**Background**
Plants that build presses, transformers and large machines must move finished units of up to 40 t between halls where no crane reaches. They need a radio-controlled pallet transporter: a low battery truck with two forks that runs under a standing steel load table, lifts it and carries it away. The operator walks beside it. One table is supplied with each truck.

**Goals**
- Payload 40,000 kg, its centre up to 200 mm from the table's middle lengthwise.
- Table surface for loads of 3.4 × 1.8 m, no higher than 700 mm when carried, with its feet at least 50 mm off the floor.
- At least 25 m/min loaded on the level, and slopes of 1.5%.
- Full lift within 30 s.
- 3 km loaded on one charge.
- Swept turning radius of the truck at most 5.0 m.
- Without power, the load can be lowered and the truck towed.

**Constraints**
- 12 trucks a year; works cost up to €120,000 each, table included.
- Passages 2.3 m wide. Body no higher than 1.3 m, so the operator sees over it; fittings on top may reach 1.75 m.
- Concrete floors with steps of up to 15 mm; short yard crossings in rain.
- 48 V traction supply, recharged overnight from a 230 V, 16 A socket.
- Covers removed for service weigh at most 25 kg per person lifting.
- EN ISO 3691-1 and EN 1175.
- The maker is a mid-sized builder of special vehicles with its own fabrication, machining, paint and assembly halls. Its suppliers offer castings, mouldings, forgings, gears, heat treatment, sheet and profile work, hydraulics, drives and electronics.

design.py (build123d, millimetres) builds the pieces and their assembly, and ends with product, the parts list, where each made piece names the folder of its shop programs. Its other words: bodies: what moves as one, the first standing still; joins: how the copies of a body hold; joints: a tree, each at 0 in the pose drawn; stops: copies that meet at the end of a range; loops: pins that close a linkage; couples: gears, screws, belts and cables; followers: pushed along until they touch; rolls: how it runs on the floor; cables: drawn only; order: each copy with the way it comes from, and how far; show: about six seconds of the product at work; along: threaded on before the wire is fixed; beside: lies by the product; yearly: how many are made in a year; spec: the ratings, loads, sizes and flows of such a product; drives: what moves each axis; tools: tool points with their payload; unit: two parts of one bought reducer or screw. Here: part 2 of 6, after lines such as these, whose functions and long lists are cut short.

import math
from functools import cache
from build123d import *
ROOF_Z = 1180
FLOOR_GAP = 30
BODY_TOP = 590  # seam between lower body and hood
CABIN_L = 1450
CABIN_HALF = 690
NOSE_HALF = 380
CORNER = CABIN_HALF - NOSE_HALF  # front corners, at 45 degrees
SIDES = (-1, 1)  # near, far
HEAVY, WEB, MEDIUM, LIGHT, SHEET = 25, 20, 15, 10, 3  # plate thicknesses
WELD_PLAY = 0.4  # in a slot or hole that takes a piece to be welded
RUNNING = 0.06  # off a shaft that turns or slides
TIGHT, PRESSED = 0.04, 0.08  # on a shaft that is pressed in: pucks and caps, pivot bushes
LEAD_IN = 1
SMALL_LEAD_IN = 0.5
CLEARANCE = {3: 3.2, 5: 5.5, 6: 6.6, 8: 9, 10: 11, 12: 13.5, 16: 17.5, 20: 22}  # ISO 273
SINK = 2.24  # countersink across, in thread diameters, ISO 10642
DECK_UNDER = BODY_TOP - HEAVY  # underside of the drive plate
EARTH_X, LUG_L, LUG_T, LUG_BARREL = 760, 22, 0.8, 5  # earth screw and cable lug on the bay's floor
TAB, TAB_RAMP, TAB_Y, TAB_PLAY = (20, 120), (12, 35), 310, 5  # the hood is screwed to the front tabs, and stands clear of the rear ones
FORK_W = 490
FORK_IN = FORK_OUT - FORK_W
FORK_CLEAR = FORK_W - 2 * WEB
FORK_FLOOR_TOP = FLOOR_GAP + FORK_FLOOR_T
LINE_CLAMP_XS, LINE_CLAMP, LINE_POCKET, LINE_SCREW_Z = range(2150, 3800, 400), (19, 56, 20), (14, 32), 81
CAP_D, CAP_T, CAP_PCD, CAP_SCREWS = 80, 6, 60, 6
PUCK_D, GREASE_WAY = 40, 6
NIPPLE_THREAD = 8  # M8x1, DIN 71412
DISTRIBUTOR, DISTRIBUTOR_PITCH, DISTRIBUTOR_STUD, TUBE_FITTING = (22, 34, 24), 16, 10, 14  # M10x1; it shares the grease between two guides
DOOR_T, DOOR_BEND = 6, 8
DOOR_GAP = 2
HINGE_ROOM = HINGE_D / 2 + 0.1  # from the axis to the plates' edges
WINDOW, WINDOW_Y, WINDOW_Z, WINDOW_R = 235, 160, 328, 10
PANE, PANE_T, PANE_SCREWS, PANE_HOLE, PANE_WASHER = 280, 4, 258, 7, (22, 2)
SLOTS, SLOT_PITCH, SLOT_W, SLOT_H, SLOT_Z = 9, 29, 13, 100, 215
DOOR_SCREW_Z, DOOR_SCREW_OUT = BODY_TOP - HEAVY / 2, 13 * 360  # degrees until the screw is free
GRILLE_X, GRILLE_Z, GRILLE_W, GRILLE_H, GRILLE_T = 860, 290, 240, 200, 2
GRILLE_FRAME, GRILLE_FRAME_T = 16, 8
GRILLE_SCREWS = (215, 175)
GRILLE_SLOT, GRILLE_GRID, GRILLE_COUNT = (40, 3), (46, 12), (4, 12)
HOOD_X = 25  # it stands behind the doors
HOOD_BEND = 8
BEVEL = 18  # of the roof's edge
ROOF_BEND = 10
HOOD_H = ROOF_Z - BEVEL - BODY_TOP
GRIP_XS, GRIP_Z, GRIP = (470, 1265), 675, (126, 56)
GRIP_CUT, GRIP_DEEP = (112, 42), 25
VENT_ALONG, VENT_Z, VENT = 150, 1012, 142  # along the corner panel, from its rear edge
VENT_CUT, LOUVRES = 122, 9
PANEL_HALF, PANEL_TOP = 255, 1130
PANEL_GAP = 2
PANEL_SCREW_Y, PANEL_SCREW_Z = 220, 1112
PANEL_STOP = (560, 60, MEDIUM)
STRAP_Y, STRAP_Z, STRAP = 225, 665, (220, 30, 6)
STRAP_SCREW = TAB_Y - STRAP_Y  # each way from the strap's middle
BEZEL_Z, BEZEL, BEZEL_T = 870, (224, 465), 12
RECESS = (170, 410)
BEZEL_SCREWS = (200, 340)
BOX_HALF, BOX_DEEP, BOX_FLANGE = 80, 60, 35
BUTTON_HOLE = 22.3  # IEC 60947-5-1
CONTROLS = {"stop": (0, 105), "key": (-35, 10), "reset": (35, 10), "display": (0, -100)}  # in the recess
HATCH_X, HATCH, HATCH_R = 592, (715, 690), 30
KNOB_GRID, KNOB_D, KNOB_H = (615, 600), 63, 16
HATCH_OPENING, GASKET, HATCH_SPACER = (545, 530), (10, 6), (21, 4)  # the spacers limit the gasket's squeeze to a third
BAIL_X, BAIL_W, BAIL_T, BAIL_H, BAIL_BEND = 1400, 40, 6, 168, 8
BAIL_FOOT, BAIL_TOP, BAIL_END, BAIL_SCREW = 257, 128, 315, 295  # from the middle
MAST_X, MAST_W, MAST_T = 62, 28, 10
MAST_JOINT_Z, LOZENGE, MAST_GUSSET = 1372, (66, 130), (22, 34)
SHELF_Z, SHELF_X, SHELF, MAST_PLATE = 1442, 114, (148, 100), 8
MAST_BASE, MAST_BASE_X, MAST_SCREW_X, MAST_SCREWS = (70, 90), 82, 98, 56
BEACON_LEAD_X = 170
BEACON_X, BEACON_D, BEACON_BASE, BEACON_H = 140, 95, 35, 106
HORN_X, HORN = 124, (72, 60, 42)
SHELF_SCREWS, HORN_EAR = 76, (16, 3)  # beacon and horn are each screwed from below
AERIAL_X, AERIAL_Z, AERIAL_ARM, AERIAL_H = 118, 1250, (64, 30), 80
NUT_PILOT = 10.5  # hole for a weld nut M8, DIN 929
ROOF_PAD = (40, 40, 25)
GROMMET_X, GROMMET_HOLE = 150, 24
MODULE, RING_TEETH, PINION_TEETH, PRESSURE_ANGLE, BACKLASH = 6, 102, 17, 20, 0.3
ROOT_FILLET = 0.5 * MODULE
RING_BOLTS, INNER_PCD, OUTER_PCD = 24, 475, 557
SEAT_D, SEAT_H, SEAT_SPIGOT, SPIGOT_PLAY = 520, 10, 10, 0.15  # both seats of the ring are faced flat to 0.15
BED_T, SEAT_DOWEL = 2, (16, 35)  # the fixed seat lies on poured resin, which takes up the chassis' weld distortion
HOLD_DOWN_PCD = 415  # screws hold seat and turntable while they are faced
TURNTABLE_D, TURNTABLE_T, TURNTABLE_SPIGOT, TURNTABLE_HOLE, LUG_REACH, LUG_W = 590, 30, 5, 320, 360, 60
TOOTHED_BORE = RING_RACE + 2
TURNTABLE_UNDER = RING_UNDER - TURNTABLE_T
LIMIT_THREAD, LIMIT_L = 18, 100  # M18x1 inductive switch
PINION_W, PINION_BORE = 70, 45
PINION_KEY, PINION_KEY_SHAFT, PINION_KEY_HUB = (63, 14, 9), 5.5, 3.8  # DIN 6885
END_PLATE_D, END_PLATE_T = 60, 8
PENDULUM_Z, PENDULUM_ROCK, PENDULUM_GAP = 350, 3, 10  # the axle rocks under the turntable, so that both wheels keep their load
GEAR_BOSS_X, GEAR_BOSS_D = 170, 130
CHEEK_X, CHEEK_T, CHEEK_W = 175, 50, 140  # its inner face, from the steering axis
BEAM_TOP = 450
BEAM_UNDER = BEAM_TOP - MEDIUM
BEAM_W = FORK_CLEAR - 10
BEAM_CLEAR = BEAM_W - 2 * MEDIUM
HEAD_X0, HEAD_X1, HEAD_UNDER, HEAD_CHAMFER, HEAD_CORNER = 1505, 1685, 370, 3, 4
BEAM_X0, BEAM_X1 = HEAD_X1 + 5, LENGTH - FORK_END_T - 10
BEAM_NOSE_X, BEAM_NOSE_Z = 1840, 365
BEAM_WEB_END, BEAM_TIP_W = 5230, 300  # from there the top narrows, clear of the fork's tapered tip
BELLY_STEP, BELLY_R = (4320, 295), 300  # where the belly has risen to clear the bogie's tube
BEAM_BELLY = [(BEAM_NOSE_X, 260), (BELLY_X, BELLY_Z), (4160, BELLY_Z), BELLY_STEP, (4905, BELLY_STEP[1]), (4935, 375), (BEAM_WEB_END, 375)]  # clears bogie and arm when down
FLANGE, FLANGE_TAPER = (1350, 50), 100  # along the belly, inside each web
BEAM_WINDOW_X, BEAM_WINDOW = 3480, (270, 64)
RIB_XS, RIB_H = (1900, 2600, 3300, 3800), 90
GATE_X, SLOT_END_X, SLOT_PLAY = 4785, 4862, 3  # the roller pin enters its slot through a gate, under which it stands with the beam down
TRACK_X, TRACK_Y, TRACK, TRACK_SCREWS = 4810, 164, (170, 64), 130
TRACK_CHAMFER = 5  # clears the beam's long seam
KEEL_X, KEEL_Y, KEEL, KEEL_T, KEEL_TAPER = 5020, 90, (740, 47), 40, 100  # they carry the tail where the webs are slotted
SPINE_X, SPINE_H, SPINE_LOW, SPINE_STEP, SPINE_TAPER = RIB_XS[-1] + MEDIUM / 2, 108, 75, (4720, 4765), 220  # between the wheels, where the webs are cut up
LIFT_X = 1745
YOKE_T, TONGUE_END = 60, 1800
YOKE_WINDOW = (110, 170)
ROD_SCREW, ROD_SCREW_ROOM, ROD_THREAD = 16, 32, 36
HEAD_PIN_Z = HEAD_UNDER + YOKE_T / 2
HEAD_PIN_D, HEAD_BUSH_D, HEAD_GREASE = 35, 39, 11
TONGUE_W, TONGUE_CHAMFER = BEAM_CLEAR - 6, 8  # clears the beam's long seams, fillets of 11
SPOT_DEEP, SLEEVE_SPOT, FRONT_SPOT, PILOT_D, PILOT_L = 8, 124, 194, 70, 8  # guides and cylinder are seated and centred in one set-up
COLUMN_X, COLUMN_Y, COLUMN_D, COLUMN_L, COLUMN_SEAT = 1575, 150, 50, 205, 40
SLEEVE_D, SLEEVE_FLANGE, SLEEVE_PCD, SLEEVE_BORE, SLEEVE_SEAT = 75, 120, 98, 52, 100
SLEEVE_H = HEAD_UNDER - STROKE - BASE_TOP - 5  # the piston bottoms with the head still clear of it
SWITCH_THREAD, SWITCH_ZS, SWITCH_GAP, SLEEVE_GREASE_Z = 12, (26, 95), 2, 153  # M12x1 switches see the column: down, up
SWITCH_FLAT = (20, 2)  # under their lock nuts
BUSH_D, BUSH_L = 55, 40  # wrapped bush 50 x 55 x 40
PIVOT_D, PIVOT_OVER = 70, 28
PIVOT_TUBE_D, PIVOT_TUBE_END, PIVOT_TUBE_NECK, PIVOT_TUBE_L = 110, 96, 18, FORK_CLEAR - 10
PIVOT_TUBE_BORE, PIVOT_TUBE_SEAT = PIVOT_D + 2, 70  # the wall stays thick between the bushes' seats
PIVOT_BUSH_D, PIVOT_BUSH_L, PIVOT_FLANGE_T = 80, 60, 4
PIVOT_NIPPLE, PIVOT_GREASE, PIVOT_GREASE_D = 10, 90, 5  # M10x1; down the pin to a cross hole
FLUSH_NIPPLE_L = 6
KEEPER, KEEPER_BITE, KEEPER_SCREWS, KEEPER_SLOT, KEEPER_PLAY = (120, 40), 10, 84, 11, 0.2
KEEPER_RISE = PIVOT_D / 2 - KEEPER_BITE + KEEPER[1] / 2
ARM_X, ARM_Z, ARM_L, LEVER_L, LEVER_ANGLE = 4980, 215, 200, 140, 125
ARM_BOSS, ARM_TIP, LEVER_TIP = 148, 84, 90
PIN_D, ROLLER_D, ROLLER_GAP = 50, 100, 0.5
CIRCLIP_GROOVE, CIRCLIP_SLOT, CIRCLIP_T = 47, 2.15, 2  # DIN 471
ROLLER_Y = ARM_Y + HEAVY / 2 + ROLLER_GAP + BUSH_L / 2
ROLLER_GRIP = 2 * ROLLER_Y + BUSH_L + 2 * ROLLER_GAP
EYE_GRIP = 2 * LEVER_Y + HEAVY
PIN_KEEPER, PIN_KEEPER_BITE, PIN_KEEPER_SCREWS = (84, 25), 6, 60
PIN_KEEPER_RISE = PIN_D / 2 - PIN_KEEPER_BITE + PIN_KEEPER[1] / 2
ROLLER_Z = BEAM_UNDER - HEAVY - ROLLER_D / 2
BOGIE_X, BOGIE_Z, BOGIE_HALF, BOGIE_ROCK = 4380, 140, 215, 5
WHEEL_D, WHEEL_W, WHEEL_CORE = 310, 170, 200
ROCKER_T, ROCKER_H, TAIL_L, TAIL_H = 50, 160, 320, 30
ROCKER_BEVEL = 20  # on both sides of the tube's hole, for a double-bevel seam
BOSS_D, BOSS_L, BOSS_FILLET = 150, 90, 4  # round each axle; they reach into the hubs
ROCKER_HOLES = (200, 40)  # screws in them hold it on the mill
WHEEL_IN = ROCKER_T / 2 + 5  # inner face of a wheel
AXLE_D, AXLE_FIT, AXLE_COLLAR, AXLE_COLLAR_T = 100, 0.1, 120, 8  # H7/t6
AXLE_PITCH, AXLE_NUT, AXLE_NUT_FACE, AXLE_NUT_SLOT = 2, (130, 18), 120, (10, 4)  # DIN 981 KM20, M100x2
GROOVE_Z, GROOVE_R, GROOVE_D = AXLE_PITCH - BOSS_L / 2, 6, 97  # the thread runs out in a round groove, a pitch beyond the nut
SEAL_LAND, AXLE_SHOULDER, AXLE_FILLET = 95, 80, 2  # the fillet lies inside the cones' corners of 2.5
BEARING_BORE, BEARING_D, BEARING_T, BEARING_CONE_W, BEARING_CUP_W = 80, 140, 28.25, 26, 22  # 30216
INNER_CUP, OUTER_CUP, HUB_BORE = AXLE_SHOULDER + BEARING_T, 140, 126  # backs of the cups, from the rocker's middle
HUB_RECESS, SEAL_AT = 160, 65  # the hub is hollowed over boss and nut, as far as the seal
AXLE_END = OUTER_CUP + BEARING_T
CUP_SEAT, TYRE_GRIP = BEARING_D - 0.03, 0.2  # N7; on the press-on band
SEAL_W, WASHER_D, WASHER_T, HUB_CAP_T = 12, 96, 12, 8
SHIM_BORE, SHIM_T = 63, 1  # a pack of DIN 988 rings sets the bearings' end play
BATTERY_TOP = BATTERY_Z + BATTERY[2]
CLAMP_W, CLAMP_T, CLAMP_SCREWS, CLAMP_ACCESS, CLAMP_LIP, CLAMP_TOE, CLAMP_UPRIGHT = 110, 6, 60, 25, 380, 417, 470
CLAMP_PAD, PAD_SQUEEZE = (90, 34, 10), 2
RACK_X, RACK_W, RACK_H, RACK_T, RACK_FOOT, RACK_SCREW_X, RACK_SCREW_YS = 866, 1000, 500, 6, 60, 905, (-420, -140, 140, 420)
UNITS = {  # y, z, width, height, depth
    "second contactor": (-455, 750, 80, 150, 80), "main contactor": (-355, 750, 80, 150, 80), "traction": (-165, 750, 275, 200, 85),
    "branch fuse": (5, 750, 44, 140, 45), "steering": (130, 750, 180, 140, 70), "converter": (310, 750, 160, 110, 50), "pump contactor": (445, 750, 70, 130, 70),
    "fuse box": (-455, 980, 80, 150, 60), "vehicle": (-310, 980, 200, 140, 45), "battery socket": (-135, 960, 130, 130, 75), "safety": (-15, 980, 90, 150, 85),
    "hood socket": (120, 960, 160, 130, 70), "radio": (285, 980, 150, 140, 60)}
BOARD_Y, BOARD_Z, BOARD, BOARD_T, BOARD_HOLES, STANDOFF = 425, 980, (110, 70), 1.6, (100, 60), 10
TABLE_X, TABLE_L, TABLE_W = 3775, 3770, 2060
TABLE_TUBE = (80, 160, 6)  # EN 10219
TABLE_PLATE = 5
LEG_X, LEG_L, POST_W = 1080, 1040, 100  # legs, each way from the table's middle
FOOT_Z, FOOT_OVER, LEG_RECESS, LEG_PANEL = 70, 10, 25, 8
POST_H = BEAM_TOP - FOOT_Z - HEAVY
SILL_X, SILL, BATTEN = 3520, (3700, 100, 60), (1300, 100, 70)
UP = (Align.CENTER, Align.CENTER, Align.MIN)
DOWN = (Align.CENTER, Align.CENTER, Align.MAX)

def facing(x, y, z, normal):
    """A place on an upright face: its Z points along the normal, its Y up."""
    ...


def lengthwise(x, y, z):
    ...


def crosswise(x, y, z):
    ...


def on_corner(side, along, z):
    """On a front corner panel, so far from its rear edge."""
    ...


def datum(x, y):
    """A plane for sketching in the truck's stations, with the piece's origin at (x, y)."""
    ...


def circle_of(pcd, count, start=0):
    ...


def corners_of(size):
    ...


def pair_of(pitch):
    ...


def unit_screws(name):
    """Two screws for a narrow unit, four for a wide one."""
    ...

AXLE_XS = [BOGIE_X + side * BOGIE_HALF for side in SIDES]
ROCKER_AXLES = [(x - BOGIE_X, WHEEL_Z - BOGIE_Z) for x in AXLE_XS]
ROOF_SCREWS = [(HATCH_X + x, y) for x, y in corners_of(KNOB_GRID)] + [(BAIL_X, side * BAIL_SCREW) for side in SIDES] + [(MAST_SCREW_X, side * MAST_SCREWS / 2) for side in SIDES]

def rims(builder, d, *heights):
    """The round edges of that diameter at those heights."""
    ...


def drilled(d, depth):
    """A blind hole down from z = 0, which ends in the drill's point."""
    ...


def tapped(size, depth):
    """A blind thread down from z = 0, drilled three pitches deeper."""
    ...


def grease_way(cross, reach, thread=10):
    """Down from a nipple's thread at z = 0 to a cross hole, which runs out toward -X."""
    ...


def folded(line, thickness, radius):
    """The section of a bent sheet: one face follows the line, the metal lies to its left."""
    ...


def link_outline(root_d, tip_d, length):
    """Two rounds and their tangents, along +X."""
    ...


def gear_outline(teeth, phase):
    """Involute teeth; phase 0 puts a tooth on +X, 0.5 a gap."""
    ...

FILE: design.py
def make_hood_tab():
    """Its edge on x = 0 faces the hood's wall, which the ramp leads down."""
    deep, high = TAB
    with BuildPart() as tab:
        with BuildSketch():
            Polygon((0, 0), (deep, 0), (deep, high), (TAB_RAMP[0], high), (0, high - TAB_RAMP[1]), align=None)
        extrude(amount=WEB / 2, both=True)
        with Locations(Plane(origin=(0, STRAP_Z - BODY_TOP, 0), z_dir=(1, 0, 0))):
            Cylinder(8 / 2, deep, align=UP, mode=Mode.SUBTRACT)
    return tab.part


def make_grille_frame():
    with BuildPart() as frame:
        with BuildSketch():
            RectangleRounded(GRILLE_W + 2 * GRILLE_FRAME, GRILLE_H + 2 * GRILLE_FRAME, 6)
            RectangleRounded(GRILLE_W, GRILLE_H, 4, mode=Mode.SUBTRACT)
        extrude(amount=GRILLE_FRAME_T)
    return frame.part


def make_grille():
    with BuildPart() as grille:
        with BuildSketch():
            RectangleRounded(GRILLE_W - 2, GRILLE_H - 2, 4)
            with GridLocations(*GRILLE_GRID, *GRILLE_COUNT):
                SlotOverall(*GRILLE_SLOT, mode=Mode.SUBTRACT)
            with Locations(*corners_of(GRILLE_SCREWS)):
                Circle(CLEARANCE[6] / 2, mode=Mode.SUBTRACT)
        extrude(amount=GRILLE_T)
    return grille.part


def make_grease_cap():
    with BuildPart() as cap:
        with BuildSketch():
            Circle(CAP_D / 2)
            Circle(NIPPLE_THREAD / 2, mode=Mode.SUBTRACT)
        extrude(amount=CAP_T)
        with Locations(*[(x, y, CAP_T) for x, y in circle_of(CAP_PCD, CAP_SCREWS)]):
            CounterSinkHole(CLEARANCE[5] / 2, SINK * 5 / 2, counter_sink_angle=90)
    return cap.part


def make_guide_puck():
    """Bronze; it stands out of the fork's web and steadies the beam. It is faced to suit the welded fork."""
    length = WEB + (FORK_CLEAR - BEAM_W) / 2 - 0.5
    with BuildPart() as puck:
        Cylinder((PUCK_D + TIGHT) / 2, length, align=UP)
        chamfer(puck.edges().filter_by(GeomType.CIRCLE), LEAD_IN)
        Hole(GREASE_WAY / 2)
    return puck.part


def keeper_plate(size, screws, screw):
    with BuildPart() as keeper:
        with BuildSketch():
            RectangleRounded(*size, 5)
            with Locations(*pair_of(screws)):
                Circle(CLEARANCE[screw] / 2, mode=Mode.SUBTRACT)
        extrude(amount=LIGHT)
    return keeper.part


def make_keeper():
    return keeper_plate(KEEPER, KEEPER_SCREWS, 10)


def make_pin_keeper():
    return keeper_plate(PIN_KEEPER, PIN_KEEPER_SCREWS, 8)


@cache
def make_line_clamp():
    """Stands on the floor and holds two hoses and a cable to the inner web, whose face is x = 0; its screw comes through the web."""
    with BuildPart() as clamp:
        with BuildSketch(datum(0, LINE_SCREW_Z)) as outline:
            with Locations((0, FORK_FLOOR_TOP)):
                Rectangle(*LINE_CLAMP[:2], align=Align.MIN)
                Rectangle(*LINE_POCKET, align=Align.MIN, mode=Mode.SUBTRACT)
            fillet([outline.vertices().group_by(Axis.X)[k].sort_by(Axis.Y)[-1] for k in (1, 2)], 3)
        extrude(amount=LINE_CLAMP[2] / 2, both=True)
        with Locations(Plane.YZ):
            Cylinder(6 / 2, LINE_CLAMP[0], align=UP, mode=Mode.SUBTRACT)
    return clamp.part


# ---- Doors and hood, drawn in the truck's axes with the origin at the nose

def make_near_door():
    run = HINGE_ROOM / math.sqrt(2)
    with BuildPart() as door:
        with BuildSketch():
            add(folded([(0, -DOOR_GAP), (0, -NOSE_HALF), (CORNER - run, run - CABIN_HALF)], DOOR_T, DOOR_BEND))
        extrude(amount=BODY_TOP - DOOR_GAP - FLOOR_GAP, dir=(0, 0, 1))
        with BuildSketch(Plane(crosswise(0, -WINDOW_Y, WINDOW_Z - FLOOR_GAP))):
            RectangleRounded(WINDOW, WINDOW, WINDOW_R)
            with Locations(*corners_of((PANE_SCREWS, PANE_SCREWS))):
                Circle(6 / 2)
        with BuildSketch(Plane(crosswise(0, 0, DOOR_SCREW_Z - FLOOR_GAP))):
            Circle(12 / 2)  # half a hole for the door screw
        with BuildSketch(Plane(on_corner(-1, CORNER / math.sqrt(2), SLOT_Z - FLOOR_GAP))):
            with GridLocations(SLOT_PITCH, 0, SLOTS, 1):
                SlotOverall(SLOT_H, SLOT_W, rotation=90)
        extrude(amount=-DOOR_T, mode=Mode.SUBTRACT)
    return door.part


def make_far_door():
    with BuildPart() as door:
        add(mirror(make_near_door(), Plane.XZ, mode=Mode.PRIVATE))
    return door.part


def make_pane():
    with BuildPart() as pane:
        with BuildSketch():
            RectangleRounded(PANE, PANE, WINDOW_R)
            with Locations(*corners_of((PANE_SCREWS, PANE_SCREWS))):
                Circle(PANE_HOLE / 2, mode=Mode.SUBTRACT)
        extrude(amount=PANE_T)
    return pane.part


def make_near_hood_side():
    """Half of the hood's wall, from the middle of the nose to the middle of the back."""
    with BuildPart() as wall:
        with BuildSketch():
            add(folded([(HOOD_X, 0), (HOOD_X, -NOSE_HALF - HOOD_X), (CORNER, -CABIN_HALF), (CABIN_L, -CABIN_HALF), (CABIN_L, 0)], SHEET, HOOD_BEND))
        extrude(amount=HOOD_H, dir=(0, 0, 1))
        with BuildSketch(Plane(crosswise(HOOD_X, 0, 0))):
            Rectangle(2 * PANEL_HALF, 2 * (PANEL_TOP - BODY_TOP))
        with BuildSketch(Plane(crosswise(HOOD_X, -TAB_Y, STRAP_Z - BODY_TOP))):
            Circle(CLEARANCE[8] / 2)
        with BuildSketch(Plane(facing(CABIN_L, -TAB_Y, STRAP_Z - BODY_TOP, (1, 0, 0)))):
            Circle(CLEARANCE[10] / 2)  # on a screw's shoulder
        with BuildSketch(Plane(on_corner(-1, VENT_ALONG, VENT_Z - BODY_TOP))):
            RectangleRounded(VENT_CUT, VENT_CUT, 3)
        with BuildSketch(*[Plane(lengthwise(x, -CABIN_HALF, GRIP_Z - BODY_TOP)) for x in GRIP_XS]):
            RectangleRounded(*GRIP_CUT, 3)
        extrude(amount=-SHEET, mode=Mode.SUBTRACT)
    return wall.part


def make_far_hood_side():
    with BuildPart() as wall:
        add(mirror(make_near_hood_side(), Plane.XZ, mode=Mode.PRIVATE))
    return wall.part


def make_roof_pad():
    """Welded under the roof; it takes a screw of the hatch, the bail or the mast in a blind thread, which keeps the rain out.

    Eye bolts in place of the four knobs hoist the hood level.
    """
    with BuildPart() as pad:
        Box(*ROOF_PAD, align=DOWN)
        add(tapped(8, 15), mode=Mode.SUBTRACT)
    return pad.part


def make_roof():
    """Six edges are bent down by 45 degrees and stand on the hood's wall. Its top lies on z = 0."""
    slope = math.sqrt(0.5)
    drop = BEVEL - SHEET * slope  # of the flange's outer edge
    bend = ROOF_BEND + SHEET
    flange = (drop - bend * (1 - slope)) / slope
    inset = (flange + bend) * slope
    relief = 2
    wall = [Vector(x, y) for x, y in ((HOOD_X, -NOSE_HALF - HOOD_X), (CORNER, -CABIN_HALF), (CABIN_L, -CABIN_HALF), (CABIN_L, CABIN_HALF), (CORNER, CABIN_HALF), (HOOD_X, NOSE_HALF + HOOD_X))]
    outs = [(b - a).cross(Vector(0, 0, 1)).normalized() for a, b in zip(wall, wall[1:] + wall[:1])]
    flares = [math.tan(math.acos(outs[k - 1].dot(outs[k])) / 2) for k in range(6)]
    flat = [wall[k] - (outs[k - 1] + outs[k]) * (inset / (1 + outs[k - 1].dot(outs[k]))) for k in range(6)]
    with BuildPart() as roof:
        with BuildSketch():
            Polygon(*flat, align=None)
            with Locations((HATCH_X, 0)):
                RectangleRounded(*HATCH_OPENING, HATCH_R, mode=Mode.SUBTRACT)
            with Locations(*ROOF_SCREWS):
                Circle(CLEARANCE[8] / 2, mode=Mode.SUBTRACT)
            with Locations((GROMMET_X, 0)):
                Circle(GROMMET_HOLE / 2, mode=Mode.SUBTRACT)
        extrude(amount=-SHEET)
        for k, out in enumerate(outs):
            start, end = flat[k], flat[(k + 1) % 6]
            along, length, down = (end - start).normalized(), (end - start).length, Vector(0, 0, -1)
            with BuildSketch(Plane(origin=start + along * relief, x_dir=along, z_dir=out)):
                Rectangle(length - 2 * relief, SHEET, align=(Align.MIN, Align.MAX))
            revolve(axis=Axis(start + down * bend, along), revolution_arc=45)
            root = start + out * (bend * slope) + down * (bend * (1 - slope))
            first, last = [flare * (ROOF_BEND + flange) * slope - 0.5 for flare in (flares[k], flares[(k + 1) % 6])]
            with BuildSketch(Plane(origin=root, x_dir=along, z_dir=out - down)):
                Polygon((relief, 0), (-first, -flange), (length + last, -flange), (length - relief, 0), align=None)
            extrude(amount=-SHEET)
    return roof.part


def make_hatch():
    with BuildPart() as hatch:
        with BuildSketch():
            RectangleRounded(*HATCH, HATCH_R)
            with Locations(*corners_of(KNOB_GRID)):
                Circle(CLEARANCE[8] / 2, mode=Mode.SUBTRACT)
        extrude(amount=SHEET)
    return hatch.part


def make_nose_panel():
    """Origin in the middle of the recess, on its back face."""
    with BuildPart() as panel:
        with BuildSketch(datum(0, BEZEL_Z)):
            with Locations((0, BODY_TOP + PANEL_GAP)):
                Rectangle(2 * (PANEL_HALF - PANEL_GAP), PANEL_TOP - BODY_TOP - 2 * PANEL_GAP, align=(Align.CENTER, Align.MIN))
            with Locations((0, BEZEL_Z)):
                RectangleRounded(*RECESS, 5, mode=Mode.SUBTRACT)
                with Locations(*corners_of(BEZEL_SCREWS)):
                    Circle(CLEARANCE[6] / 2, mode=Mode.SUBTRACT)
            with Locations(*[(side * PANEL_SCREW_Y, PANEL_SCREW_Z) for side in SIDES]):
                Circle(CLEARANCE[8] / 2, mode=Mode.SUBTRACT)
            with Locations(*[(side * (STRAP_Y - STRAP_SCREW), STRAP_Z) for side in SIDES]):
                Circle(NUT_PILOT / 2, mode=Mode.SUBTRACT)
        extrude(amount=SHEET)
    return panel.part


def make_panel_stop():
    """Welded behind the top of the nose opening."""
    with BuildPart() as stop:
        with BuildSketch():
            RectangleRounded(*PANEL_STOP[:2], 5)
            with Locations(*[(side * PANEL_SCREW_Y, PANEL_SCREW_Z - PANEL_TOP + 2 * PANEL_GAP) for side in SIDES]):
                Circle(8 / 2, mode=Mode.SUBTRACT)
        extrude(amount=PANEL_STOP[2])
    return stop.part


def make_strap():
    with BuildPart() as strap:
        with BuildSketch():
            RectangleRounded(*STRAP[:2], 5)
            with Locations(*pair_of(2 * STRAP_SCREW)):
                Circle(CLEARANCE[8] / 2, mode=Mode.SUBTRACT)
        extrude(amount=STRAP[2])
    return strap.part


def make_bezel():
    with BuildPart() as bezel:
        with BuildSketch():
            RectangleRounded(*BEZEL, 10)
            RectangleRounded(*RECESS, 5, mode=Mode.SUBTRACT)
        extrude(amount=BEZEL_T)
        with Locations(*[(x, y, BEZEL_T) for x, y in corners_of(BEZEL_SCREWS)]):
            CounterSinkHole(CLEARANCE[6] / 2, SINK * 6 / 2, counter_sink_angle=90)
    return bezel.part


def make_control_box():
    """The recess: a pan with two flanges, which lie on z = 0."""
    half, bend = RECESS[1] / 2 + SHEET, 2 * SHEET
    with BuildPart() as box:
        with BuildSketch(Plane.XZ):
            add(folded([(-BOX_HALF - BOX_FLANGE, -SHEET), (-BOX_HALF, -SHEET), (-BOX_HALF, -BOX_DEEP), (BOX_HALF, -BOX_DEEP), (BOX_HALF, -SHEET), (BOX_HALF + BOX_FLANGE, -SHEET)], SHEET, SHEET))
        extrude(amount=half - bend - 1, both=True)
        with BuildSketch(Plane.YZ):
            add(folded([(-half, 0), (-half, -BOX_DEEP), (half, -BOX_DEEP), (half, 0)], SHEET, SHEET))
        extrude(amount=BOX_HALF - bend - 1, both=True)
        with Locations(*CONTROLS.values()):
            Hole(BUTTON_HOLE / 2)
        with Locations(*corners_of(BEZEL_SCREWS)):
            Hole(CLEARANCE[6] / 2)
    return box.part


def make_bail():
    """Flat bar across the back of the roof."""
    half = [(BAIL_TOP, BAIL_H - BAIL_T), (BAIL_FOOT, 0), (BAIL_END, 0)]
    with BuildPart() as bail:
        with BuildSketch(Plane.YZ):
            add(folded([(-y, z) for y, z in reversed(half)] + half, BAIL_T, BAIL_BEND))
        extrude(amount=BAIL_W / 2, both=True)
        with Locations(*[(0, side * BAIL_SCREW) for side in SIDES]):
            Hole(CLEARANCE[8] / 2)
    return bail.part


def make_mast_base():
    with BuildPart() as base:
        with BuildSketch():
            RectangleRounded(*MAST_BASE, 8)
            with Locations(*[(MAST_SCREW_X - MAST_BASE_X, side * MAST_SCREWS / 2) for side in SIDES]):
                Circle(CLEARANCE[8] / 2, mode=Mode.SUBTRACT)
        extrude(amount=MAST_PLATE)
    return base.part


def mast_leaf(reach, hole):
    """A half of the folding mast: a lozenge about the clamp screw, and a stem to y = reach."""
    with BuildPart() as leaf:
        with BuildSketch() as outline:
            Polygon((LOZENGE[0] / 2, 0), (MAST_W / 2, LOZENGE[1] / 2 - 10), (-MAST_W / 2, LOZENGE[1] / 2 - 10), (-LOZENGE[0] / 2, 0),
                    (-MAST_W / 2, 10 - LOZENGE[1] / 2), (MAST_W / 2, 10 - LOZENGE[1] / 2), align=None)
            fillet([corner for corner in outline.vertices() if abs(corner.Y) < 1], 40)
            with Locations((0, reach / 2)):
                Rectangle(MAST_W, abs(reach))
            Circle(hole / 2, mode=Mode.SUBTRACT)
        extrude(amount=MAST_T)
    return leaf.part


def make_mast_post():
    foot = ROOF_Z + MAST_PLATE - MAST_JOINT_Z
    with BuildPart() as post:
        add(mast_leaf(foot, 10))
        with BuildSketch():
            Polygon((MAST_W / 2, foot), (MAST_W / 2 + MAST_GUSSET[0], foot), (MAST_W / 2, foot + MAST_GUSSET[1]), align=None)
        extrude(amount=MAST_T)
    return post.part


def make_mast_head():
    return mast_leaf(SHELF_Z - MAST_JOINT_Z, CLEARANCE[10])


def make_mast_shelf():
    with BuildPart() as shelf:
        with BuildSketch(datum(SHELF_X, 0)):
            with Locations((SHELF_X, 0)):
                RectangleRounded(*SHELF, 20)
            for x, d in ((BEACON_X, CLEARANCE[6]), (HORN_X, 6)):
                with Locations(*[(x, side * SHELF_SCREWS / 2) for side in SIDES]):
                    Circle(d / 2, mode=Mode.SUBTRACT)
            with Locations((BEACON_LEAD_X, 0)):
                Circle(CLEARANCE[8] / 2, mode=Mode.SUBTRACT)
        extrude(amount=MAST_PLATE)
    return shelf.part


def make_aerial_arm():
    with BuildPart() as arm:
        with BuildSketch():
            Rectangle(*AERIAL_ARM, align=(Align.MIN, Align.CENTER))
            with Locations((AERIAL_X - MAST_X - MAST_W / 2, 0)):
                Circle(8 / 2, mode=Mode.SUBTRACT)
        extrude(amount=MAST_PLATE)
        fillet(arm.edges().filter_by(Axis.Z).group_by(Axis.X)[-1], 10)
    return arm.part


# ---- Steering

def make_turntable():
    """Its spigot centres the toothed ring, and the axle hangs under it; its lug passes the limit switches and meets the stops."""
    with BuildPart() as table:
        with BuildSketch():
            Circle(TURNTABLE_D / 2)
            Rectangle(LUG_REACH, LUG_W, align=(Align.MIN, Align.CENTER))
        extrude(amount=TURNTABLE_T)
        Cylinder((TOOTHED_BORE - SPIGOT_PLAY) / 2, TURNTABLE_T + TURNTABLE_SPIGOT, align=UP)
        chamfer(rims(table, TOOTHED_BORE - SPIGOT_PLAY, TURNTABLE_T + TURNTABLE_SPIGOT), LEAD_IN)
        Hole(TURNTABLE_HOLE / 2)
        with Locations(*circle_of(OUTER_PCD, RING_BOLTS)):
            Hole(CLEARANCE[16] / 2)
        with Locations(*circle_of(HOLD_DOWN_PCD, 4, 45)):
            Hole(CLEARANCE[6] / 2)
    return table.part


def make_pendulum_cheek():
    """Welded under the turntable. Origin on the pin, in the outer face, which takes the keeper."""
    top = TURNTABLE_UNDER - PENDULUM_Z
    with BuildPart() as cheek:
        with BuildSketch():
            Circle(CHEEK_W / 2)
            Rectangle(CHEEK_W, top, align=(Align.CENTER, Align.MIN))
            Circle(PIVOT_D / 2, mode=Mode.SUBTRACT)
        extrude(amount=-CHEEK_T)
        chamfer(rims(cheek, PIVOT_D, 0), LEAD_IN)
        with Locations(*[(x, KEEPER_RISE) for x, _ in pair_of(KEEPER_SCREWS)]):
            add(tapped(10, 20), mode=Mode.SUBTRACT)
    return cheek.part


def make_pinion():
    with BuildPart() as pinion:
        with BuildSketch() as teeth:
            add(gear_outline(PINION_TEETH, 0))
            fillet(teeth.vertices().group_by(lambda corner: round(Vector(corner).length, 2))[0], ROOT_FILLET)
            Circle(PINION_BORE / 2, mode=Mode.SUBTRACT)
        extrude(amount=PINION_W)
        chamfer(rims(pinion, PINION_BORE, 0, PINION_W), LEAD_IN)
        Box(PINION_BORE / 2 + PINION_KEY_HUB, PINION_KEY[1], PINION_W, align=(Align.MIN, Align.CENTER, Align.MIN), mode=Mode.SUBTRACT)
    return pinion.part


def thick_washer(d, thickness, screw):
    with BuildPart() as washer:
        Cylinder(d / 2, thickness, align=UP)
        chamfer(washer.edges().filter_by(GeomType.CIRCLE), SMALL_LEAD_IN)
        Hole(CLEARANCE[screw] / 2)
    return washer.part


def make_pinion_plate():
    return thick_washer(END_PLATE_D, END_PLATE_T, 12)


# ---- Lifting beam and front lift

def make_beam_top():
    with BuildPart() as top:
        with BuildSketch():
            edge = [(0, BEAM_W / 2), (BEAM_WEB_END - BEAM_X0, BEAM_W / 2), (BEAM_X1 - BEAM_X0, BEAM_TIP_W / 2)]
            Polygon(*[(x, -y) for x, y in edge], *reversed(edge), align=None)
            with Locations((LIFT_X - BEAM_X0, 0)):
                Circle(ROD_SCREW_ROOM / 2, mode=Mode.SUBTRACT)  # round the rod screw's head
        extrude(amount=MEDIUM)
        with Locations(*[(TRACK_X + x - BEAM_X0, y, MEDIUM) for x, y in corners_of((TRACK_SCREWS, 2 * TRACK_Y))]):
            CounterSinkHole(CLEARANCE[12] / 2, SINK * 12 / 2, counter_sink_angle=90)
    return top.part


def make_beam_web():
    """Origin on the head pin."""
    with BuildPart() as web:
        with BuildSketch(datum(LIFT_X, HEAD_PIN_Z)):
            Polygon((BEAM_X0, BEAM_UNDER), (BEAM_X0, BEAM_NOSE_Z), (BEAM_NOSE_X, BEAM_NOSE_Z), *BEAM_BELLY, (BEAM_WEB_END, BEAM_UNDER), align=None)
            with Locations((LIFT_X, HEAD_PIN_Z)):
                Circle(HEAD_BUSH_D / 2, mode=Mode.SUBTRACT)
            with Locations((BEAM_WINDOW_X, BEAM_NOSE_Z - BEAM_WINDOW[1] / 2)):
                RectangleRounded(*BEAM_WINDOW, MEDIUM, mode=Mode.SUBTRACT)
            with Locations(((GATE_X + SLOT_END_X) / 2, ROLLER_Z)):
                SlotCenterToCenter(SLOT_END_X - GATE_X, PIN_D + SLOT_PLAY, mode=Mode.SUBTRACT)
            with Locations((GATE_X, ROLLER_Z)):
                Rectangle(PIN_D + SLOT_PLAY, BEAM_TOP, align=(Align.CENTER, Align.MAX), mode=Mode.SUBTRACT)
        extrude(amount=MEDIUM / 2, both=True)
        fillet(web.edges().filter_by(Axis.Z).sort_by_distance((BEAM_NOSE_X - LIFT_X, BEAM_NOSE_Z - HEAD_PIN_Z, 0))[0], MEDIUM)
        fillet(web.edges().filter_by(Axis.Z).sort_by_distance((BELLY_STEP[0] - LIFT_X, BELLY_STEP[1] - HEAD_PIN_Z, 0))[0], BELLY_R)
    return web.part


def make_beam_rib():
    with BuildPart() as rib:
        Box(BEAM_CLEAR, RIB_H, MEDIUM)
        chamfer(rib.edges().filter_by(Axis.Z).group_by(Axis.Y)[-1], MEDIUM)  # clears the long seams
    return rib.part


def tapered_strip(length, depth, taper):
    """Its long edge lies on y = 0, and its ends run out, so that the stress enters it gently."""
    half = [(length / 2 - taper, -depth), (length / 2, -LIGHT), (length / 2, 0)]
    with BuildSketch() as strip:
        Polygon(*half, *[(-x, y) for x, y in reversed(half)], align=None)
    return strip.sketch


def make_beam_keel():
    """Its long edge is welded under the beam's top; it passes between lever and arm, over the roller pin."""
    with BuildPart() as keel:
        extrude(tapered_strip(*KEEL, KEEL_TAPER), amount=KEEL_T / 2, both=True)
    return keel.part


def make_beam_flange():
    """Its long edge is welded inside a web, along the belly."""
    with BuildPart() as flange:
        extrude(tapered_strip(*FLANGE, FLANGE_TAPER), amount=MEDIUM / 2, both=True)
    return flange.part

def make_beam_spine():
    """Welded under the beam's middle from the last rib on: deepest over the bogie's pivot, as low as the keels over the roller pin, and tapered over the cylinder."""
    end = KEEL_X + KEEL[0] / 2
    with BuildPart() as spine:
        with BuildSketch(datum(SPINE_X, 0)):
            Polygon((SPINE_X, 0), (SPINE_X, -SPINE_LOW), (AXLE_XS[0], -SPINE_LOW), (BOGIE_X, -SPINE_H), (AXLE_XS[1], -SPINE_LOW), (SPINE_STEP[0], -SPINE_LOW),
                    (SPINE_STEP[1], -KEEL[1]), (end - SPINE_TAPER, -KEEL[1]), (end, -LIGHT), (end, 0), align=None)
        extrude(amount=KEEL_T / 2, both=True)
    return spine.part


def make_roller_track():
    with BuildPart() as track:
        with BuildSketch():
            Rectangle(*TRACK)
            with Locations(*pair_of(TRACK_SCREWS)):
                Circle(12 / 2, mode=Mode.SUBTRACT)
        extrude(amount=HEAVY)
        chamfer(track.edges().filter_by(Axis.X).group_by(Axis.Z)[-1], TRACK_CHAMFER)
    return track.part


def make_lift_head():
    """The yoke on the front cylinder's rod: two columns guide it, and its tongue carries the beam."""
    with BuildPart() as head:
        with BuildSketch(datum(LIFT_X, 0)):
            with Locations((HEAD_X0, 0)):
                Rectangle(HEAD_X1 - HEAD_X0, BEAM_W, align=(Align.MIN, Align.CENTER))
                Rectangle(TONGUE_END - HEAD_X0, TONGUE_W, align=(Align.MIN, Align.CENTER))
            with Locations(((HEAD_X0 + HEAD_X1) / 2, 0)):
                RectangleRounded(*YOKE_WINDOW, 30, mode=Mode.SUBTRACT)
            with Locations(*[(COLUMN_X, side * COLUMN_Y) for side in SIDES]):
                Circle(COLUMN_SEAT / 2, mode=Mode.SUBTRACT)
            with Locations((LIFT_X, 0)):
                Circle(CLEARANCE[ROD_SCREW] / 2, mode=Mode.SUBTRACT)  # the rod finds its own line before its screw is tightened
        extrude(amount=YOKE_T)
        chamfer(rims(head, COLUMN_SEAT, 0), LEAD_IN)
        with Locations(lengthwise(0, 0, YOKE_T / 2)):
            Cylinder(HEAD_PIN_D / 2, TONGUE_W, mode=Mode.SUBTRACT)
        with Locations(*[facing(0, side * TONGUE_W / 2, YOKE_T / 2, (0, side, 0)) for side in SIDES]):
            Cone(HEAD_PIN_D / 2, HEAD_PIN_D / 2 + SMALL_LEAD_IN, SMALL_LEAD_IN, align=DOWN, mode=Mode.SUBTRACT)
        edges = [(side * (TONGUE_W / 2 + LEAD_IN), YOKE_T) for side in SIDES]
        reach = TONGUE_CHAMFER + LEAD_IN
        with BuildSketch(Plane.YZ.offset(BEAM_X0 - LIFT_X)):
            with Locations(*edges):
                Polygon((-reach, 0), (0, -reach), (reach, 0), align=None)
        extrude(amount=TONGUE_END - BEAM_X0, mode=Mode.SUBTRACT)  # chamfers
        with Locations(*[(BEAM_X0 - LIFT_X, y, z) for y, z in edges]):
            Cone(0, reach, reach, align=DOWN, mode=Mode.SUBTRACT)  # where they run out
    return head.part


def make_head_plate():
    thickness = BEAM_TOP - HEAD_UNDER - YOKE_T
    with BuildPart() as plate:
        with BuildSketch(datum(COLUMN_X, 0)):
            with Locations(((HEAD_X0 + HEAD_X1) / 2, 0)):
                RectangleRounded(HEAD_X1 - HEAD_X0, BEAM_W, HEAD_CORNER)
        extrude(amount=thickness)
        chamfer(plate.edges().group_by(Axis.Z)[-1], HEAD_CHAMFER)
        with Locations(*[(0, side * COLUMN_Y, thickness) for side in SIDES]):
            CounterSinkHole(CLEARANCE[12] / 2, SINK * 12 / 2, counter_sink_angle=90)
    return plate.part


def make_guide_column():
    """Origin on its shoulder."""
    seat = YOKE_T - 2
    with BuildPart() as column:
        Cylinder((COLUMN_D - RUNNING) / 2, COLUMN_L, align=DOWN)
        Cylinder((COLUMN_SEAT - TIGHT) / 2, seat, align=UP)
        chamfer(rims(column, COLUMN_D - RUNNING, -COLUMN_L) + rims(column, COLUMN_SEAT - TIGHT, seat), LEAD_IN)
        with Locations((0, 0, seat)):
            add(tapped(12, 28), mode=Mode.SUBTRACT)
    return column.part


def make_guide_sleeve():
    with BuildPart() as sleeve:
        Cylinder(SLEEVE_FLANGE / 2, MEDIUM, align=UP)
        Cylinder(SLEEVE_D / 2, SLEEVE_H, align=UP)
        Cylinder((PILOT_D - TIGHT) / 2, PILOT_L, align=DOWN)
        with Locations((0, 0, SLEEVE_H)):
            CounterBoreHole(SLEEVE_BORE / 2, BUSH_D / 2, SLEEVE_SEAT)
        chamfer(rims(sleeve, BUSH_D, SLEEVE_H) + rims(sleeve, SLEEVE_D, SLEEVE_H) + rims(sleeve, SLEEVE_FLANGE, 0, MEDIUM) + rims(sleeve, PILOT_D - TIGHT, -PILOT_L), LEAD_IN)
        with Locations(*circle_of(SLEEVE_PCD, 4, 45)):
            Hole(CLEARANCE[10] / 2)
        for z, d in [(z, SWITCH_THREAD) for z in SWITCH_ZS] + [(SLEEVE_GREASE_Z, NIPPLE_THREAD)]:
            with Locations(crosswise(0, 0, z)):
                Cylinder(d / 2, SLEEVE_D / 2 + 1, align=UP, mode=Mode.SUBTRACT)
        with Locations(*[crosswise(-SLEEVE_D / 2, 0, z) for z in SWITCH_ZS]):
            Box(SLEEVE_D, *SWITCH_FLAT, align=DOWN, mode=Mode.SUBTRACT)
    return sleeve.part


def make_head_pin():
    """It slides through head and beam, and the rod screw passes through it and keeps it; a nipple's thread also takes a stud to draw it by."""
    half = BEAM_W / 2
    with BuildPart() as pin:
        Cylinder((HEAD_PIN_D - RUNNING) / 2, BEAM_W)
        chamfer(pin.edges().filter_by(GeomType.CIRCLE), LEAD_IN)
        with Locations(Plane.XZ):
            Cylinder(CLEARANCE[ROD_SCREW] / 2, HEAD_PIN_D, mode=Mode.SUBTRACT)
        with Locations((0, 0, half), Location((0, 0, -half), (180, 0, 0))):
            add(grease_way(HEAD_GREASE, HEAD_PIN_D, FLUSH_NIPPLE_L + 2), mode=Mode.SUBTRACT)
    return pin.part


# ---- Pivots, rear lift and bogies

def make_pivot_tube():
    half = PIVOT_TUBE_L / 2
    with BuildPart() as tube:
        Cylinder(PIVOT_TUBE_D / 2, PIVOT_TUBE_L - 2 * PIVOT_TUBE_NECK)
        Cylinder(PIVOT_TUBE_END / 2, PIVOT_TUBE_L)
        Hole(PIVOT_TUBE_BORE / 2)
        with Locations((0, 0, half), Location((0, 0, -half), (180, 0, 0))):
            add(drilled(PIVOT_BUSH_D, PIVOT_TUBE_SEAT), mode=Mode.SUBTRACT)
        chamfer(rims(tube, PIVOT_BUSH_D, -half, half) + rims(tube, PIVOT_TUBE_D, PIVOT_TUBE_NECK - half, half - PIVOT_TUBE_NECK), LEAD_IN)
    return tube.part


@cache
def make_pivot_bush():
    """Origin under the flange. Its bore closes to size as it is pressed in."""
    with BuildPart() as bush:
        Cylinder(PIVOT_TUBE_END / 2, PIVOT_FLANGE_T, align=UP)
        Cylinder((PIVOT_BUSH_D + PRESSED) / 2, PIVOT_BUSH_L, align=DOWN)
        Hole((PIVOT_D + PRESSED) / 2)
        chamfer(rims(bush, PIVOT_D + PRESSED, PIVOT_FLANGE_T, -PIVOT_BUSH_L) + rims(bush, PIVOT_BUSH_D + PRESSED, -PIVOT_BUSH_L), LEAD_IN)
    return bush.part


def kept_pin(d, length, bite, grease):
    """Origin on the face that bears the keeper, which lies in its slot and stops it turning; the grease comes out so far in."""
    with BuildPart() as pin:
        with Locations((0, 0, PIVOT_OVER)):
            Cylinder((d - RUNNING) / 2, length + PIVOT_OVER, align=DOWN)
        chamfer(pin.edges().filter_by(GeomType.CIRCLE), LEAD_IN)
        with Locations((0, d / 2 - bite - KEEPER_PLAY, -KEEPER_PLAY)):
            Box(d, bite + 1, KEEPER_SLOT, align=(Align.CENTER, Align.MIN, Align.MIN), mode=Mode.SUBTRACT)
        with Locations((0, 0, PIVOT_OVER)):
            add(grease_way(PIVOT_OVER + grease, d), mode=Mode.SUBTRACT)
    return pin.part


def make_pivot_pin():
    """Greased from between the forks."""
    return kept_pin(PIVOT_D, FORK_W, KEEPER_BITE, PIVOT_GREASE)


def make_pendulum_pin():
    """Through a cheek into the bush in the axle gear; greased through the doors."""
    return kept_pin(PIVOT_D, CHEEK_X + CHEEK_T - GEAR_BOSS_X + PIVOT_BUSH_L - 2, KEEPER_BITE, PIVOT_GREASE)


def make_cylinder_pin():
    """Only the cylinder's bushed eye turns on it; greased through the inner web with the beam down."""
    return kept_pin(PIN_D, EYE_GRIP + 2 * LEAD_IN, PIN_KEEPER_BITE, EYE_GRIP / 2)


def crank_plate(tip_d, length):
    with BuildPart() as plate:
        with BuildSketch():
            add(link_outline(ARM_BOSS, tip_d, length))
            Circle((PIVOT_TUBE_D + WELD_PLAY) / 2, mode=Mode.SUBTRACT)
            with Locations((length, 0)):
                Circle(PIN_D / 2, mode=Mode.SUBTRACT)
        extrude(amount=HEAVY / 2, both=True)
        chamfer(rims(plate, PIN_D, HEAVY / 2), LEAD_IN)
    return plate.part


def make_lift_arm():
    return crank_plate(ARM_TIP, ARM_L)


def make_lift_lever():
    with BuildPart() as lever:
        add(crank_plate(LEVER_TIP, LEVER_L))
        with Locations(*[(LEVER_L - PIN_KEEPER_RISE, side * PIN_KEEPER_SCREWS / 2) for side in SIDES]):
            Hole(8 / 2)
    return lever.part


def make_roller_pin():
    """Its ends run in the slots of the beam's webs and keep the beam from lifting off the rollers; with the beam up, each takes the grease for its roller."""
    half = BEAM_W / 2 - 1
    with BuildPart() as pin:
        Cylinder((PIN_D - RUNNING) / 2, 2 * half)
        chamfer(pin.edges().filter_by(GeomType.CIRCLE), LEAD_IN)
        with BuildSketch(Plane.XZ):
            with Locations(*[(CIRCLIP_GROOVE / 2, side * (ROLLER_GRIP + CIRCLIP_SLOT) / 2) for side in SIDES]):
                Rectangle(PIN_D - CIRCLIP_GROOVE, CIRCLIP_SLOT, align=(Align.MIN, Align.CENTER))
        revolve(axis=Axis.Z, mode=Mode.SUBTRACT)
        with Locations((0, 0, half), Location((0, 0, -half), (180, 0, 0))):
            add(grease_way(half - ROLLER_Y, PIN_D), mode=Mode.SUBTRACT)
    return pin.part


def make_roller():
    with BuildPart() as roller:
        Cylinder(ROLLER_D / 2, BUSH_L)
        Hole(BUSH_D / 2)
        chamfer(roller.edges().filter_by(GeomType.CIRCLE), LEAD_IN)
    return roller.part


def rocker_plate(thickness):
    """Origin on the pivot, which lies lower than the axles."""
    with BuildPart() as plate:
        with BuildSketch() as outline:
            for x, rise in ROCKER_AXLES:
                SlotCenterPoint((x / 2, rise / 2), (x, rise), ROCKER_H)
            fillet(outline.vertices().sort_by_distance((0, ROCKER_H / 2, 0))[0], ROCKER_H)
            Rectangle(TAIL_L, TAIL_H, align=(Align.MAX, Align.CENTER))
            fillet([outline.vertices().sort_by_distance((-BOGIE_HALF - ROCKER_H / 2, side * TAIL_H / 2, 0))[0] for side in SIDES], 5)
        extrude(amount=thickness / 2, both=True)
    return plate.part


def make_rocker():
    """Its tube is welded in from both sides: the bevels are filled flush, and a fillet of 8 on top is ground smooth, clear of the tyres."""
    with BuildPart() as rocker:
        add(rocker_plate(ROCKER_T))
        with Locations(*ROCKER_AXLES):
            Cylinder(BOSS_D / 2, BOSS_L)
            Hole(AXLE_D / 2)
        Hole((PIVOT_TUBE_D + WELD_PLAY) / 2)
        with Locations(*corners_of(ROCKER_HOLES)):
            Hole(CLEARANCE[6] / 2)
        fillet(rims(rocker, BOSS_D, -ROCKER_T / 2, ROCKER_T / 2), BOSS_FILLET)
        chamfer(rims(rocker, AXLE_D, -BOSS_L / 2, BOSS_L / 2), AXLE_FILLET)
        chamfer(rims(rocker, PIVOT_TUBE_D + WELD_PLAY, -ROCKER_T / 2, ROCKER_T / 2), ROCKER_BEVEL)
    return rocker.part


def make_wheel_axle():
    """Pressed through the rocker's boss up to its collar, and clamped by a nut on the other side; a wheel runs on each end."""
    journal, land, seat = BEARING_BORE + TIGHT / 2, SEAL_LAND - RUNNING, AXLE_D + AXLE_FIT
    face, end, step = BOSS_L / 2, AXLE_END - SHIM_T, (AXLE_D - land) / 2
    with BuildPart() as axle:
        Cylinder(journal / 2, 2 * end)
        Cylinder(land / 2, 2 * AXLE_SHOULDER)  # the seals run here
        Cylinder(AXLE_D / 2, face + AXLE_NUT[1], align=DOWN)  # M100x2
        with Locations((0, 0, -face - AXLE_NUT[1])):
            Cone(land / 2, AXLE_D / 2, step, align=DOWN)
        with Locations((0, 0, face)):
            Cylinder(seat / 2, face - GROOVE_Z, align=DOWN)
            Cylinder(AXLE_COLLAR / 2, AXLE_COLLAR_T, align=UP)
        chamfer(rims(axle, journal, -end, end) + rims(axle, land, -AXLE_SHOULDER, AXLE_SHOULDER) + rims(axle, AXLE_COLLAR, face + AXLE_COLLAR_T), LEAD_IN)
        fillet(rims(axle, journal, -AXLE_SHOULDER, AXLE_SHOULDER) + rims(axle, seat, face) + rims(axle, land, face + AXLE_COLLAR_T), AXLE_FILLET)
        with Locations((0, 0, GROOVE_Z)):
            Torus(GROOVE_D / 2 + GROOVE_R, GROOVE_R, mode=Mode.SUBTRACT)
        with Locations((0, 0, end), Location((0, 0, -end), (180, 0, 0))):
            add(tapped(16, 36), mode=Mode.SUBTRACT)
    return axle.part


@cache
def make_wheel_hub():
    """Origin on its inner face; two cups sit back to back."""
    with BuildPart() as hub:
        Cylinder(WHEEL_CORE / 2, WHEEL_W, align=UP)
        with Locations((0, 0, WHEEL_W)):
            CounterBoreHole(HUB_BORE / 2, CUP_SEAT / 2, WHEEL_IN + WHEEL_W - OUTER_CUP)
        Cylinder(CUP_SEAT / 2, INNER_CUP - WHEEL_IN, align=UP, mode=Mode.SUBTRACT)
        Cylinder(HUB_RECESS / 2, SEAL_AT - WHEEL_IN, align=UP, mode=Mode.SUBTRACT)
        chamfer(rims(hub, CUP_SEAT, SEAL_AT - WHEEL_IN, WHEEL_W) + rims(hub, WHEEL_CORE, 0, WHEEL_W), LEAD_IN)
    return hub.part


def make_axle_washer():
    return thick_washer(WASHER_D, WASHER_T, 16)


def make_hub_cap():
    """A long screw in place of its plug jacks it off the axle bolt's head."""
    with BuildPart() as cap:
        Cylinder((BEARING_D + TIGHT) / 2, HUB_CAP_T, align=UP)
        chamfer(cap.edges().filter_by(GeomType.CIRCLE), LEAD_IN)
        Hole(8 / 2)
    return cap.part


# ---- Battery clamp and controls

def make_battery_clamp():
    """Its foot lies on the girder, its lip presses a pad on the battery's tray; a socket reaches the bolts through the lip."""
    top = BATTERY_TOP + CLAMP_PAD[2] - PAD_SQUEEZE + CLAMP_T - DECK_UNDER
    with BuildPart() as clamp:
        with BuildSketch(Plane.YZ):
            add(folded([(y - FORK_IN - WEB / 2, z) for y, z in ((CLAMP_TOE, 0), (CLAMP_UPRIGHT, 0), (CLAMP_UPRIGHT, top), (CLAMP_LIP, top))], CLAMP_T, CLAMP_T))
        extrude(amount=CLAMP_W / 2, both=True)
        with Locations(*[(x, y, top) for x, y in pair_of(CLAMP_SCREWS)]):
            CounterBoreHole(CLEARANCE[10] / 2, CLAMP_ACCESS / 2, CLAMP_T)
    return clamp.part


def make_clamp_pad():
    with BuildPart() as pad:
        Box(*CLAMP_PAD, align=(Align.CENTER, Align.MIN, Align.MIN))
    return pad.part


def make_control_plate():
    """Origin at the foot of its front face."""
    with BuildPart() as plate:
        with BuildSketch(Plane.XZ):
            add(folded([(0, RACK_H), (0, 0), (RACK_FOOT, 0)], RACK_T, RACK_T))
        extrude(amount=RACK_W / 2, both=True)
        with Locations(*[(RACK_SCREW_X - RACK_X, y) for y in RACK_SCREW_YS]):
            Cylinder(CLEARANCE[8] / 2, RACK_T, align=UP, mode=Mode.SUBTRACT)
        for name, (y, z, *_) in UNITS.items():
            with BuildSketch(Plane(crosswise(0, y, z - BODY_TOP))):
                with Locations(*unit_screws(name)):
                    Circle(6 / 2)
        with BuildSketch(Plane(crosswise(0, BOARD_Y, BOARD_Z - BODY_TOP))):
            with Locations(*corners_of(BOARD_HOLES)):
                Circle(3 / 2)
        extrude(amount=-RACK_T, mode=Mode.SUBTRACT)
    return plate.part


def make_output_board():
    """Switches the valves, the pump contactor, the beacon and the horn."""
    with BuildPart() as board:
        with BuildSketch():
            Rectangle(*BOARD)
            with Locations(*corners_of(BOARD_HOLES)):
                Circle(CLEARANCE[3] / 2, mode=Mode.SUBTRACT)
        extrude(amount=BOARD_T)
    return board.part


# ---- Table and timber

def box_tube(width, height, length, mitred=False):
    """Along X; a mitred tube is longest at +Y."""
    wall = TABLE_TUBE[2]
    with BuildPart() as tube:
        with BuildSketch(Plane.YZ):
            RectangleRounded(width, height, 2 * wall)
            RectangleRounded(width - 2 * wall, height - 2 * wall, wall, mode=Mode.SUBTRACT)
        extrude(amount=length / 2, both=True)
        if mitred:
            for side in SIDES:
                split(bisect_by=Plane(origin=(side * length / 2, width / 2, 0), z_dir=(-side, 1, 0)))
    return tube.part


def make_table_side():
    return box_tube(*TABLE_TUBE[:2], TABLE_L, mitred=True)


def make_table_end():
    return box_tube(*TABLE_TUBE[:2], TABLE_W, mitred=True)


def make_table_joist():
    return box_tube(*TABLE_TUBE[:2], TABLE_W - 2 * TABLE_TUBE[0])


def make_table_post():
    return box_tube(TABLE_TUBE[0], POST_W, POST_H)


def make_table_plate():
    with BuildPart() as plate:
        with BuildSketch():
            RectangleRounded(TABLE_L - 2 * LIGHT, TABLE_W - 2 * LIGHT, LIGHT)
        extrude(amount=TABLE_PLATE)
    return plate.part


def make_leg_panel():
    with BuildPart() as panel:
        Box(LEG_L - 2 * POST_W, POST_H, LEG_PANEL)
    return panel.part


def make_table_foot():
    with BuildPart() as foot:
        with BuildSketch():
            RectangleRounded(LEG_L + 2 * FOOT_OVER, TABLE_TUBE[0] + 2 * FOOT_OVER, FOOT_OVER)
        extrude(amount=HEAVY)
    return foot.part


def make_sill():
    with BuildPart() as sill:
        Box(*SILL, align=UP)
    return sill.part


def make_batten():
    with BuildPart() as batten:
        Box(*BATTEN, align=UP)
    return batten.part


# ---- Bought: fasteners, seals and bearings

def hex_socket(size, top, depth):
    with BuildPart() as socket:
        with BuildSketch(Plane.XY.offset(top)):
            RegularPolygon(size / 2, 6, major_radius=False)
        extrude(amount=-depth)
    return socket.part


@cache
def make_cap_screw(d, length):
    head, key = {3: (5.5, 2.5), 6: (10, 5), 8: (13, 6), 10: (16, 8), 12: (18, 10), 16: (24, 14), 20: (30, 17)}[d]  # ISO 4762
    with BuildPart() as screw:
        Cylinder(head / 2, d, align=UP)
        Cylinder(d / 2, length, align=DOWN)
        chamfer(rims(screw, head, d) + rims(screw, d, -length), d / 20)
        add(hex_socket(key, d, 0.55 * d), mode=Mode.SUBTRACT)
    return screw.part


@cache
def make_button_screw(d, length):
    head, height, key = {6: (10.5, 3.3, 4), 8: (14, 4.4, 5)}[d]  # ISO 7380
    with BuildPart() as screw:
        Cylinder(head / 2, height, align=UP)
        fillet(rims(screw, head, height), 0.8 * height)
        Cylinder(d / 2, length, align=DOWN)
        add(hex_socket(key, height, 0.6 * height), mode=Mode.SUBTRACT)
    return screw.part


@cache
def make_sunk_screw(d, length):
    with BuildPart() as screw:  # ISO 10642
        Cone(d / 2, SINK * d / 2, (SINK - 1) * d / 2, align=DOWN)
        Cylinder(d / 2, length, align=DOWN)
        add(hex_socket({5: 3, 6: 4, 12: 8}[d], 0, 0.36 * d), mode=Mode.SUBTRACT)
    return screw.part


@cache
def make_hex_bolt(d, length):
    flats, height = {10: (16, 6.4), 12: (18, 7.5), 16: (24, 10)}[d]  # ISO 4017
    with BuildPart() as bolt:
        with BuildSketch():
            RegularPolygon(flats / 2, 6, major_radius=False)
        extrude(amount=height)
        Cylinder(d / 2, length, align=DOWN)
    return bolt.part


def make_set_screw(d, length):
    with BuildPart() as screw:  # ISO 4026
        Cylinder(d / 2, length, align=DOWN)
        add(hex_socket(d / 2, 0, 0.4 * d), mode=Mode.SUBTRACT)
    return screw.part


def make_shoulder_screw():
    """ISO 7379, 10 x 10, M8; its shoulder seats on z = 0."""
    with BuildPart() as screw:
        with Locations((0, 0, 10)):
            Cylinder(16 / 2, 7, align=UP)
        chamfer(rims(screw, 16, 17), SMALL_LEAD_IN)
        Cylinder(10 / 2, 10, align=UP)
        Cylinder(8 / 2, 13, align=DOWN)
        add(hex_socket(5, 17, 4.2), mode=Mode.SUBTRACT)
    return screw.part


def make_flange_bolt():
    with BuildPart() as bolt:  # DIN 6921, M10 x 25
        add(make_hex_bolt(10, 25))
        Cylinder(22 / 2, 2, align=UP)
    return bolt.part


def hex_nut(flats, height, bore):
    with BuildPart() as nut:
        with BuildSketch():
            RegularPolygon(flats / 2, 6, major_radius=False)
            Circle(bore / 2, mode=Mode.SUBTRACT)
        extrude(amount=height)
    return nut.part


def make_weld_nut():
    with BuildPart() as nut:  # DIN 929
        Cylinder((NUT_PILOT - 0.1) / 2, 0.9, align=DOWN)
        Hole(8 / 2)
        add(hex_nut(14, 6.5, 8))
    return nut.part


def make_panel_nut():
    return hex_nut(27, 6, 22)


def make_limit_nut():
    return hex_nut(24, 4, LIMIT_THREAD)


def make_switch_nut():
    return hex_nut(17, 4, SWITCH_THREAD)


def make_axle_nut():
    (d, thickness), (wide, deep) = AXLE_NUT, AXLE_NUT_SLOT
    with BuildPart() as nut:  # DIN 981
        Cylinder(d / 2, thickness, align=UP)
        chamfer(rims(nut, d, 0), (d - AXLE_NUT_FACE) / 2)
        Hole(AXLE_D / 2)
        with PolarLocations(d / 2, 4):
            Box(2 * deep, wide, thickness, align=UP, mode=Mode.SUBTRACT)
    return nut.part


def make_seat_dowel():
    with BuildPart() as dowel:  # ISO 2338
        Cylinder(SEAT_DOWEL[0] / 2, SEAT_DOWEL[1], align=UP)
        chamfer(dowel.edges().filter_by(GeomType.CIRCLE), SEAT_DOWEL[0] / 10)
    return dowel.part


def make_lock_nut():
    with BuildPart() as nut:  # ISO 7040, M6
        with Locations((0, 0, 5.2)):
            Cone(9.4 / 2, 8 / 2, 1.8, align=UP)
        Hole(6 / 2)
        add(hex_nut(10, 5.2, 6))
    return nut.part


@cache
def make_washer(bore, d, thickness):
    with BuildPart() as washer:
        Cylinder(d / 2, thickness, align=UP)
        Hole(bore / 2)
    return washer.part


def make_earth_lug():
    """DIN 46237, M6; its barrel points to -X."""
    with BuildPart() as lug:
        with BuildSketch():
            Circle(11 / 2)
            Rectangle(12, 4.5, align=(Align.MAX, Align.CENTER))
            Circle(6.5 / 2, mode=Mode.SUBTRACT)
        extrude(amount=LUG_T)
        with Locations(crosswise(-LUG_L / 2, 0, LUG_BARREL / 2)):
            Cylinder(LUG_BARREL / 2, LUG_L / 2, align=UP)
    return lug.part


def make_standoff():
    with BuildPart() as standoff:
        add(hex_nut(5.5, STANDOFF, 3))
        Cylinder(2.5, 3, align=UP)
        Cylinder(3 / 2, RACK_T, align=DOWN)
    return standoff.part


def make_key(length, width, height):
    with BuildPart() as key:  # DIN 6885 A
        with BuildSketch():
            SlotOverall(length, width)
        extrude(amount=height)
    return key.part


@cache
def make_circlip():
    inner, width, lug, gap = CIRCLIP_GROOVE / 2, 5.1, 6.9, 6.3  # DIN 471, 50 x 2
    with BuildPart() as ring:
        with BuildSketch():
            with Locations((0, 0.2 * width)):
                Circle(inner + 0.8 * width)
            Rectangle(gap + 2 * width, inner + lug, align=(Align.CENTER, Align.MAX))
            Circle(inner + lug, mode=Mode.INTERSECT)
            Circle(inner, mode=Mode.SUBTRACT)
            Rectangle(gap, inner + lug, align=(Align.CENTER, Align.MAX), mode=Mode.SUBTRACT)
            with Locations(*[(side * (gap + width) / 2, -inner - lug / 2) for side in SIDES]):
                Circle(1.25, mode=Mode.SUBTRACT)
        extrude(amount=CIRCLIP_T)
    return ring.part


@cache
def make_nipple(d):
    with BuildPart() as nipple:  # DIN 71412 A
        Cylinder(d / 2, 5.5, align=DOWN)
        add(hex_nut(d + 1, 3, 2.5))
        with BuildSketch(Plane.XZ):
            Polygon((0, 3), (3, 3), (2.45, 4.4), (2.45, 5.8), (3.25, 6.8), (3.25, 7.9), (1.6, 10.5), (0, 10.5), align=None)
        revolve(axis=Axis.Z)
    return nipple.part


def make_flush_nipple():
    """A slotted funnel nipple, which ends flush with its pin."""
    with BuildPart() as nipple:
        Cylinder(PIVOT_NIPPLE / 2, FLUSH_NIPPLE_L, align=DOWN)
        Cone(1, 3, 2, align=DOWN, mode=Mode.SUBTRACT)
        Box(PIVOT_NIPPLE, 1.2, 1, align=DOWN, mode=Mode.SUBTRACT)
    return nipple.part


def make_grease_distributor():
    """Its inlet stud points down; each outlet grips a tube."""
    with BuildPart() as distributor:
        Box(*DISTRIBUTOR, align=UP)
        Cylinder(DISTRIBUTOR_STUD / 2, 8, align=DOWN)
        with Locations(*[(0, side * DISTRIBUTOR_PITCH / 2, DISTRIBUTOR[2]) for side in SIDES]):
            Cylinder(6, TUBE_FITTING, align=UP)
    return distributor.part


def make_tube_fitting():
    with BuildPart() as fitting:
        Cylinder(NIPPLE_THREAD / 2, 7, align=DOWN)
        Hole(2)
        add(hex_nut(12, TUBE_FITTING, 4))
    return fitting.part


@cache
def make_wrapped_bush(bore, outside, length):
    with BuildPart() as bush:
        Cylinder(outside / 2, length)
        chamfer(bush.edges().filter_by(GeomType.CIRCLE), SMALL_LEAD_IN)
        Hole(bore / 2)
    return bush.part
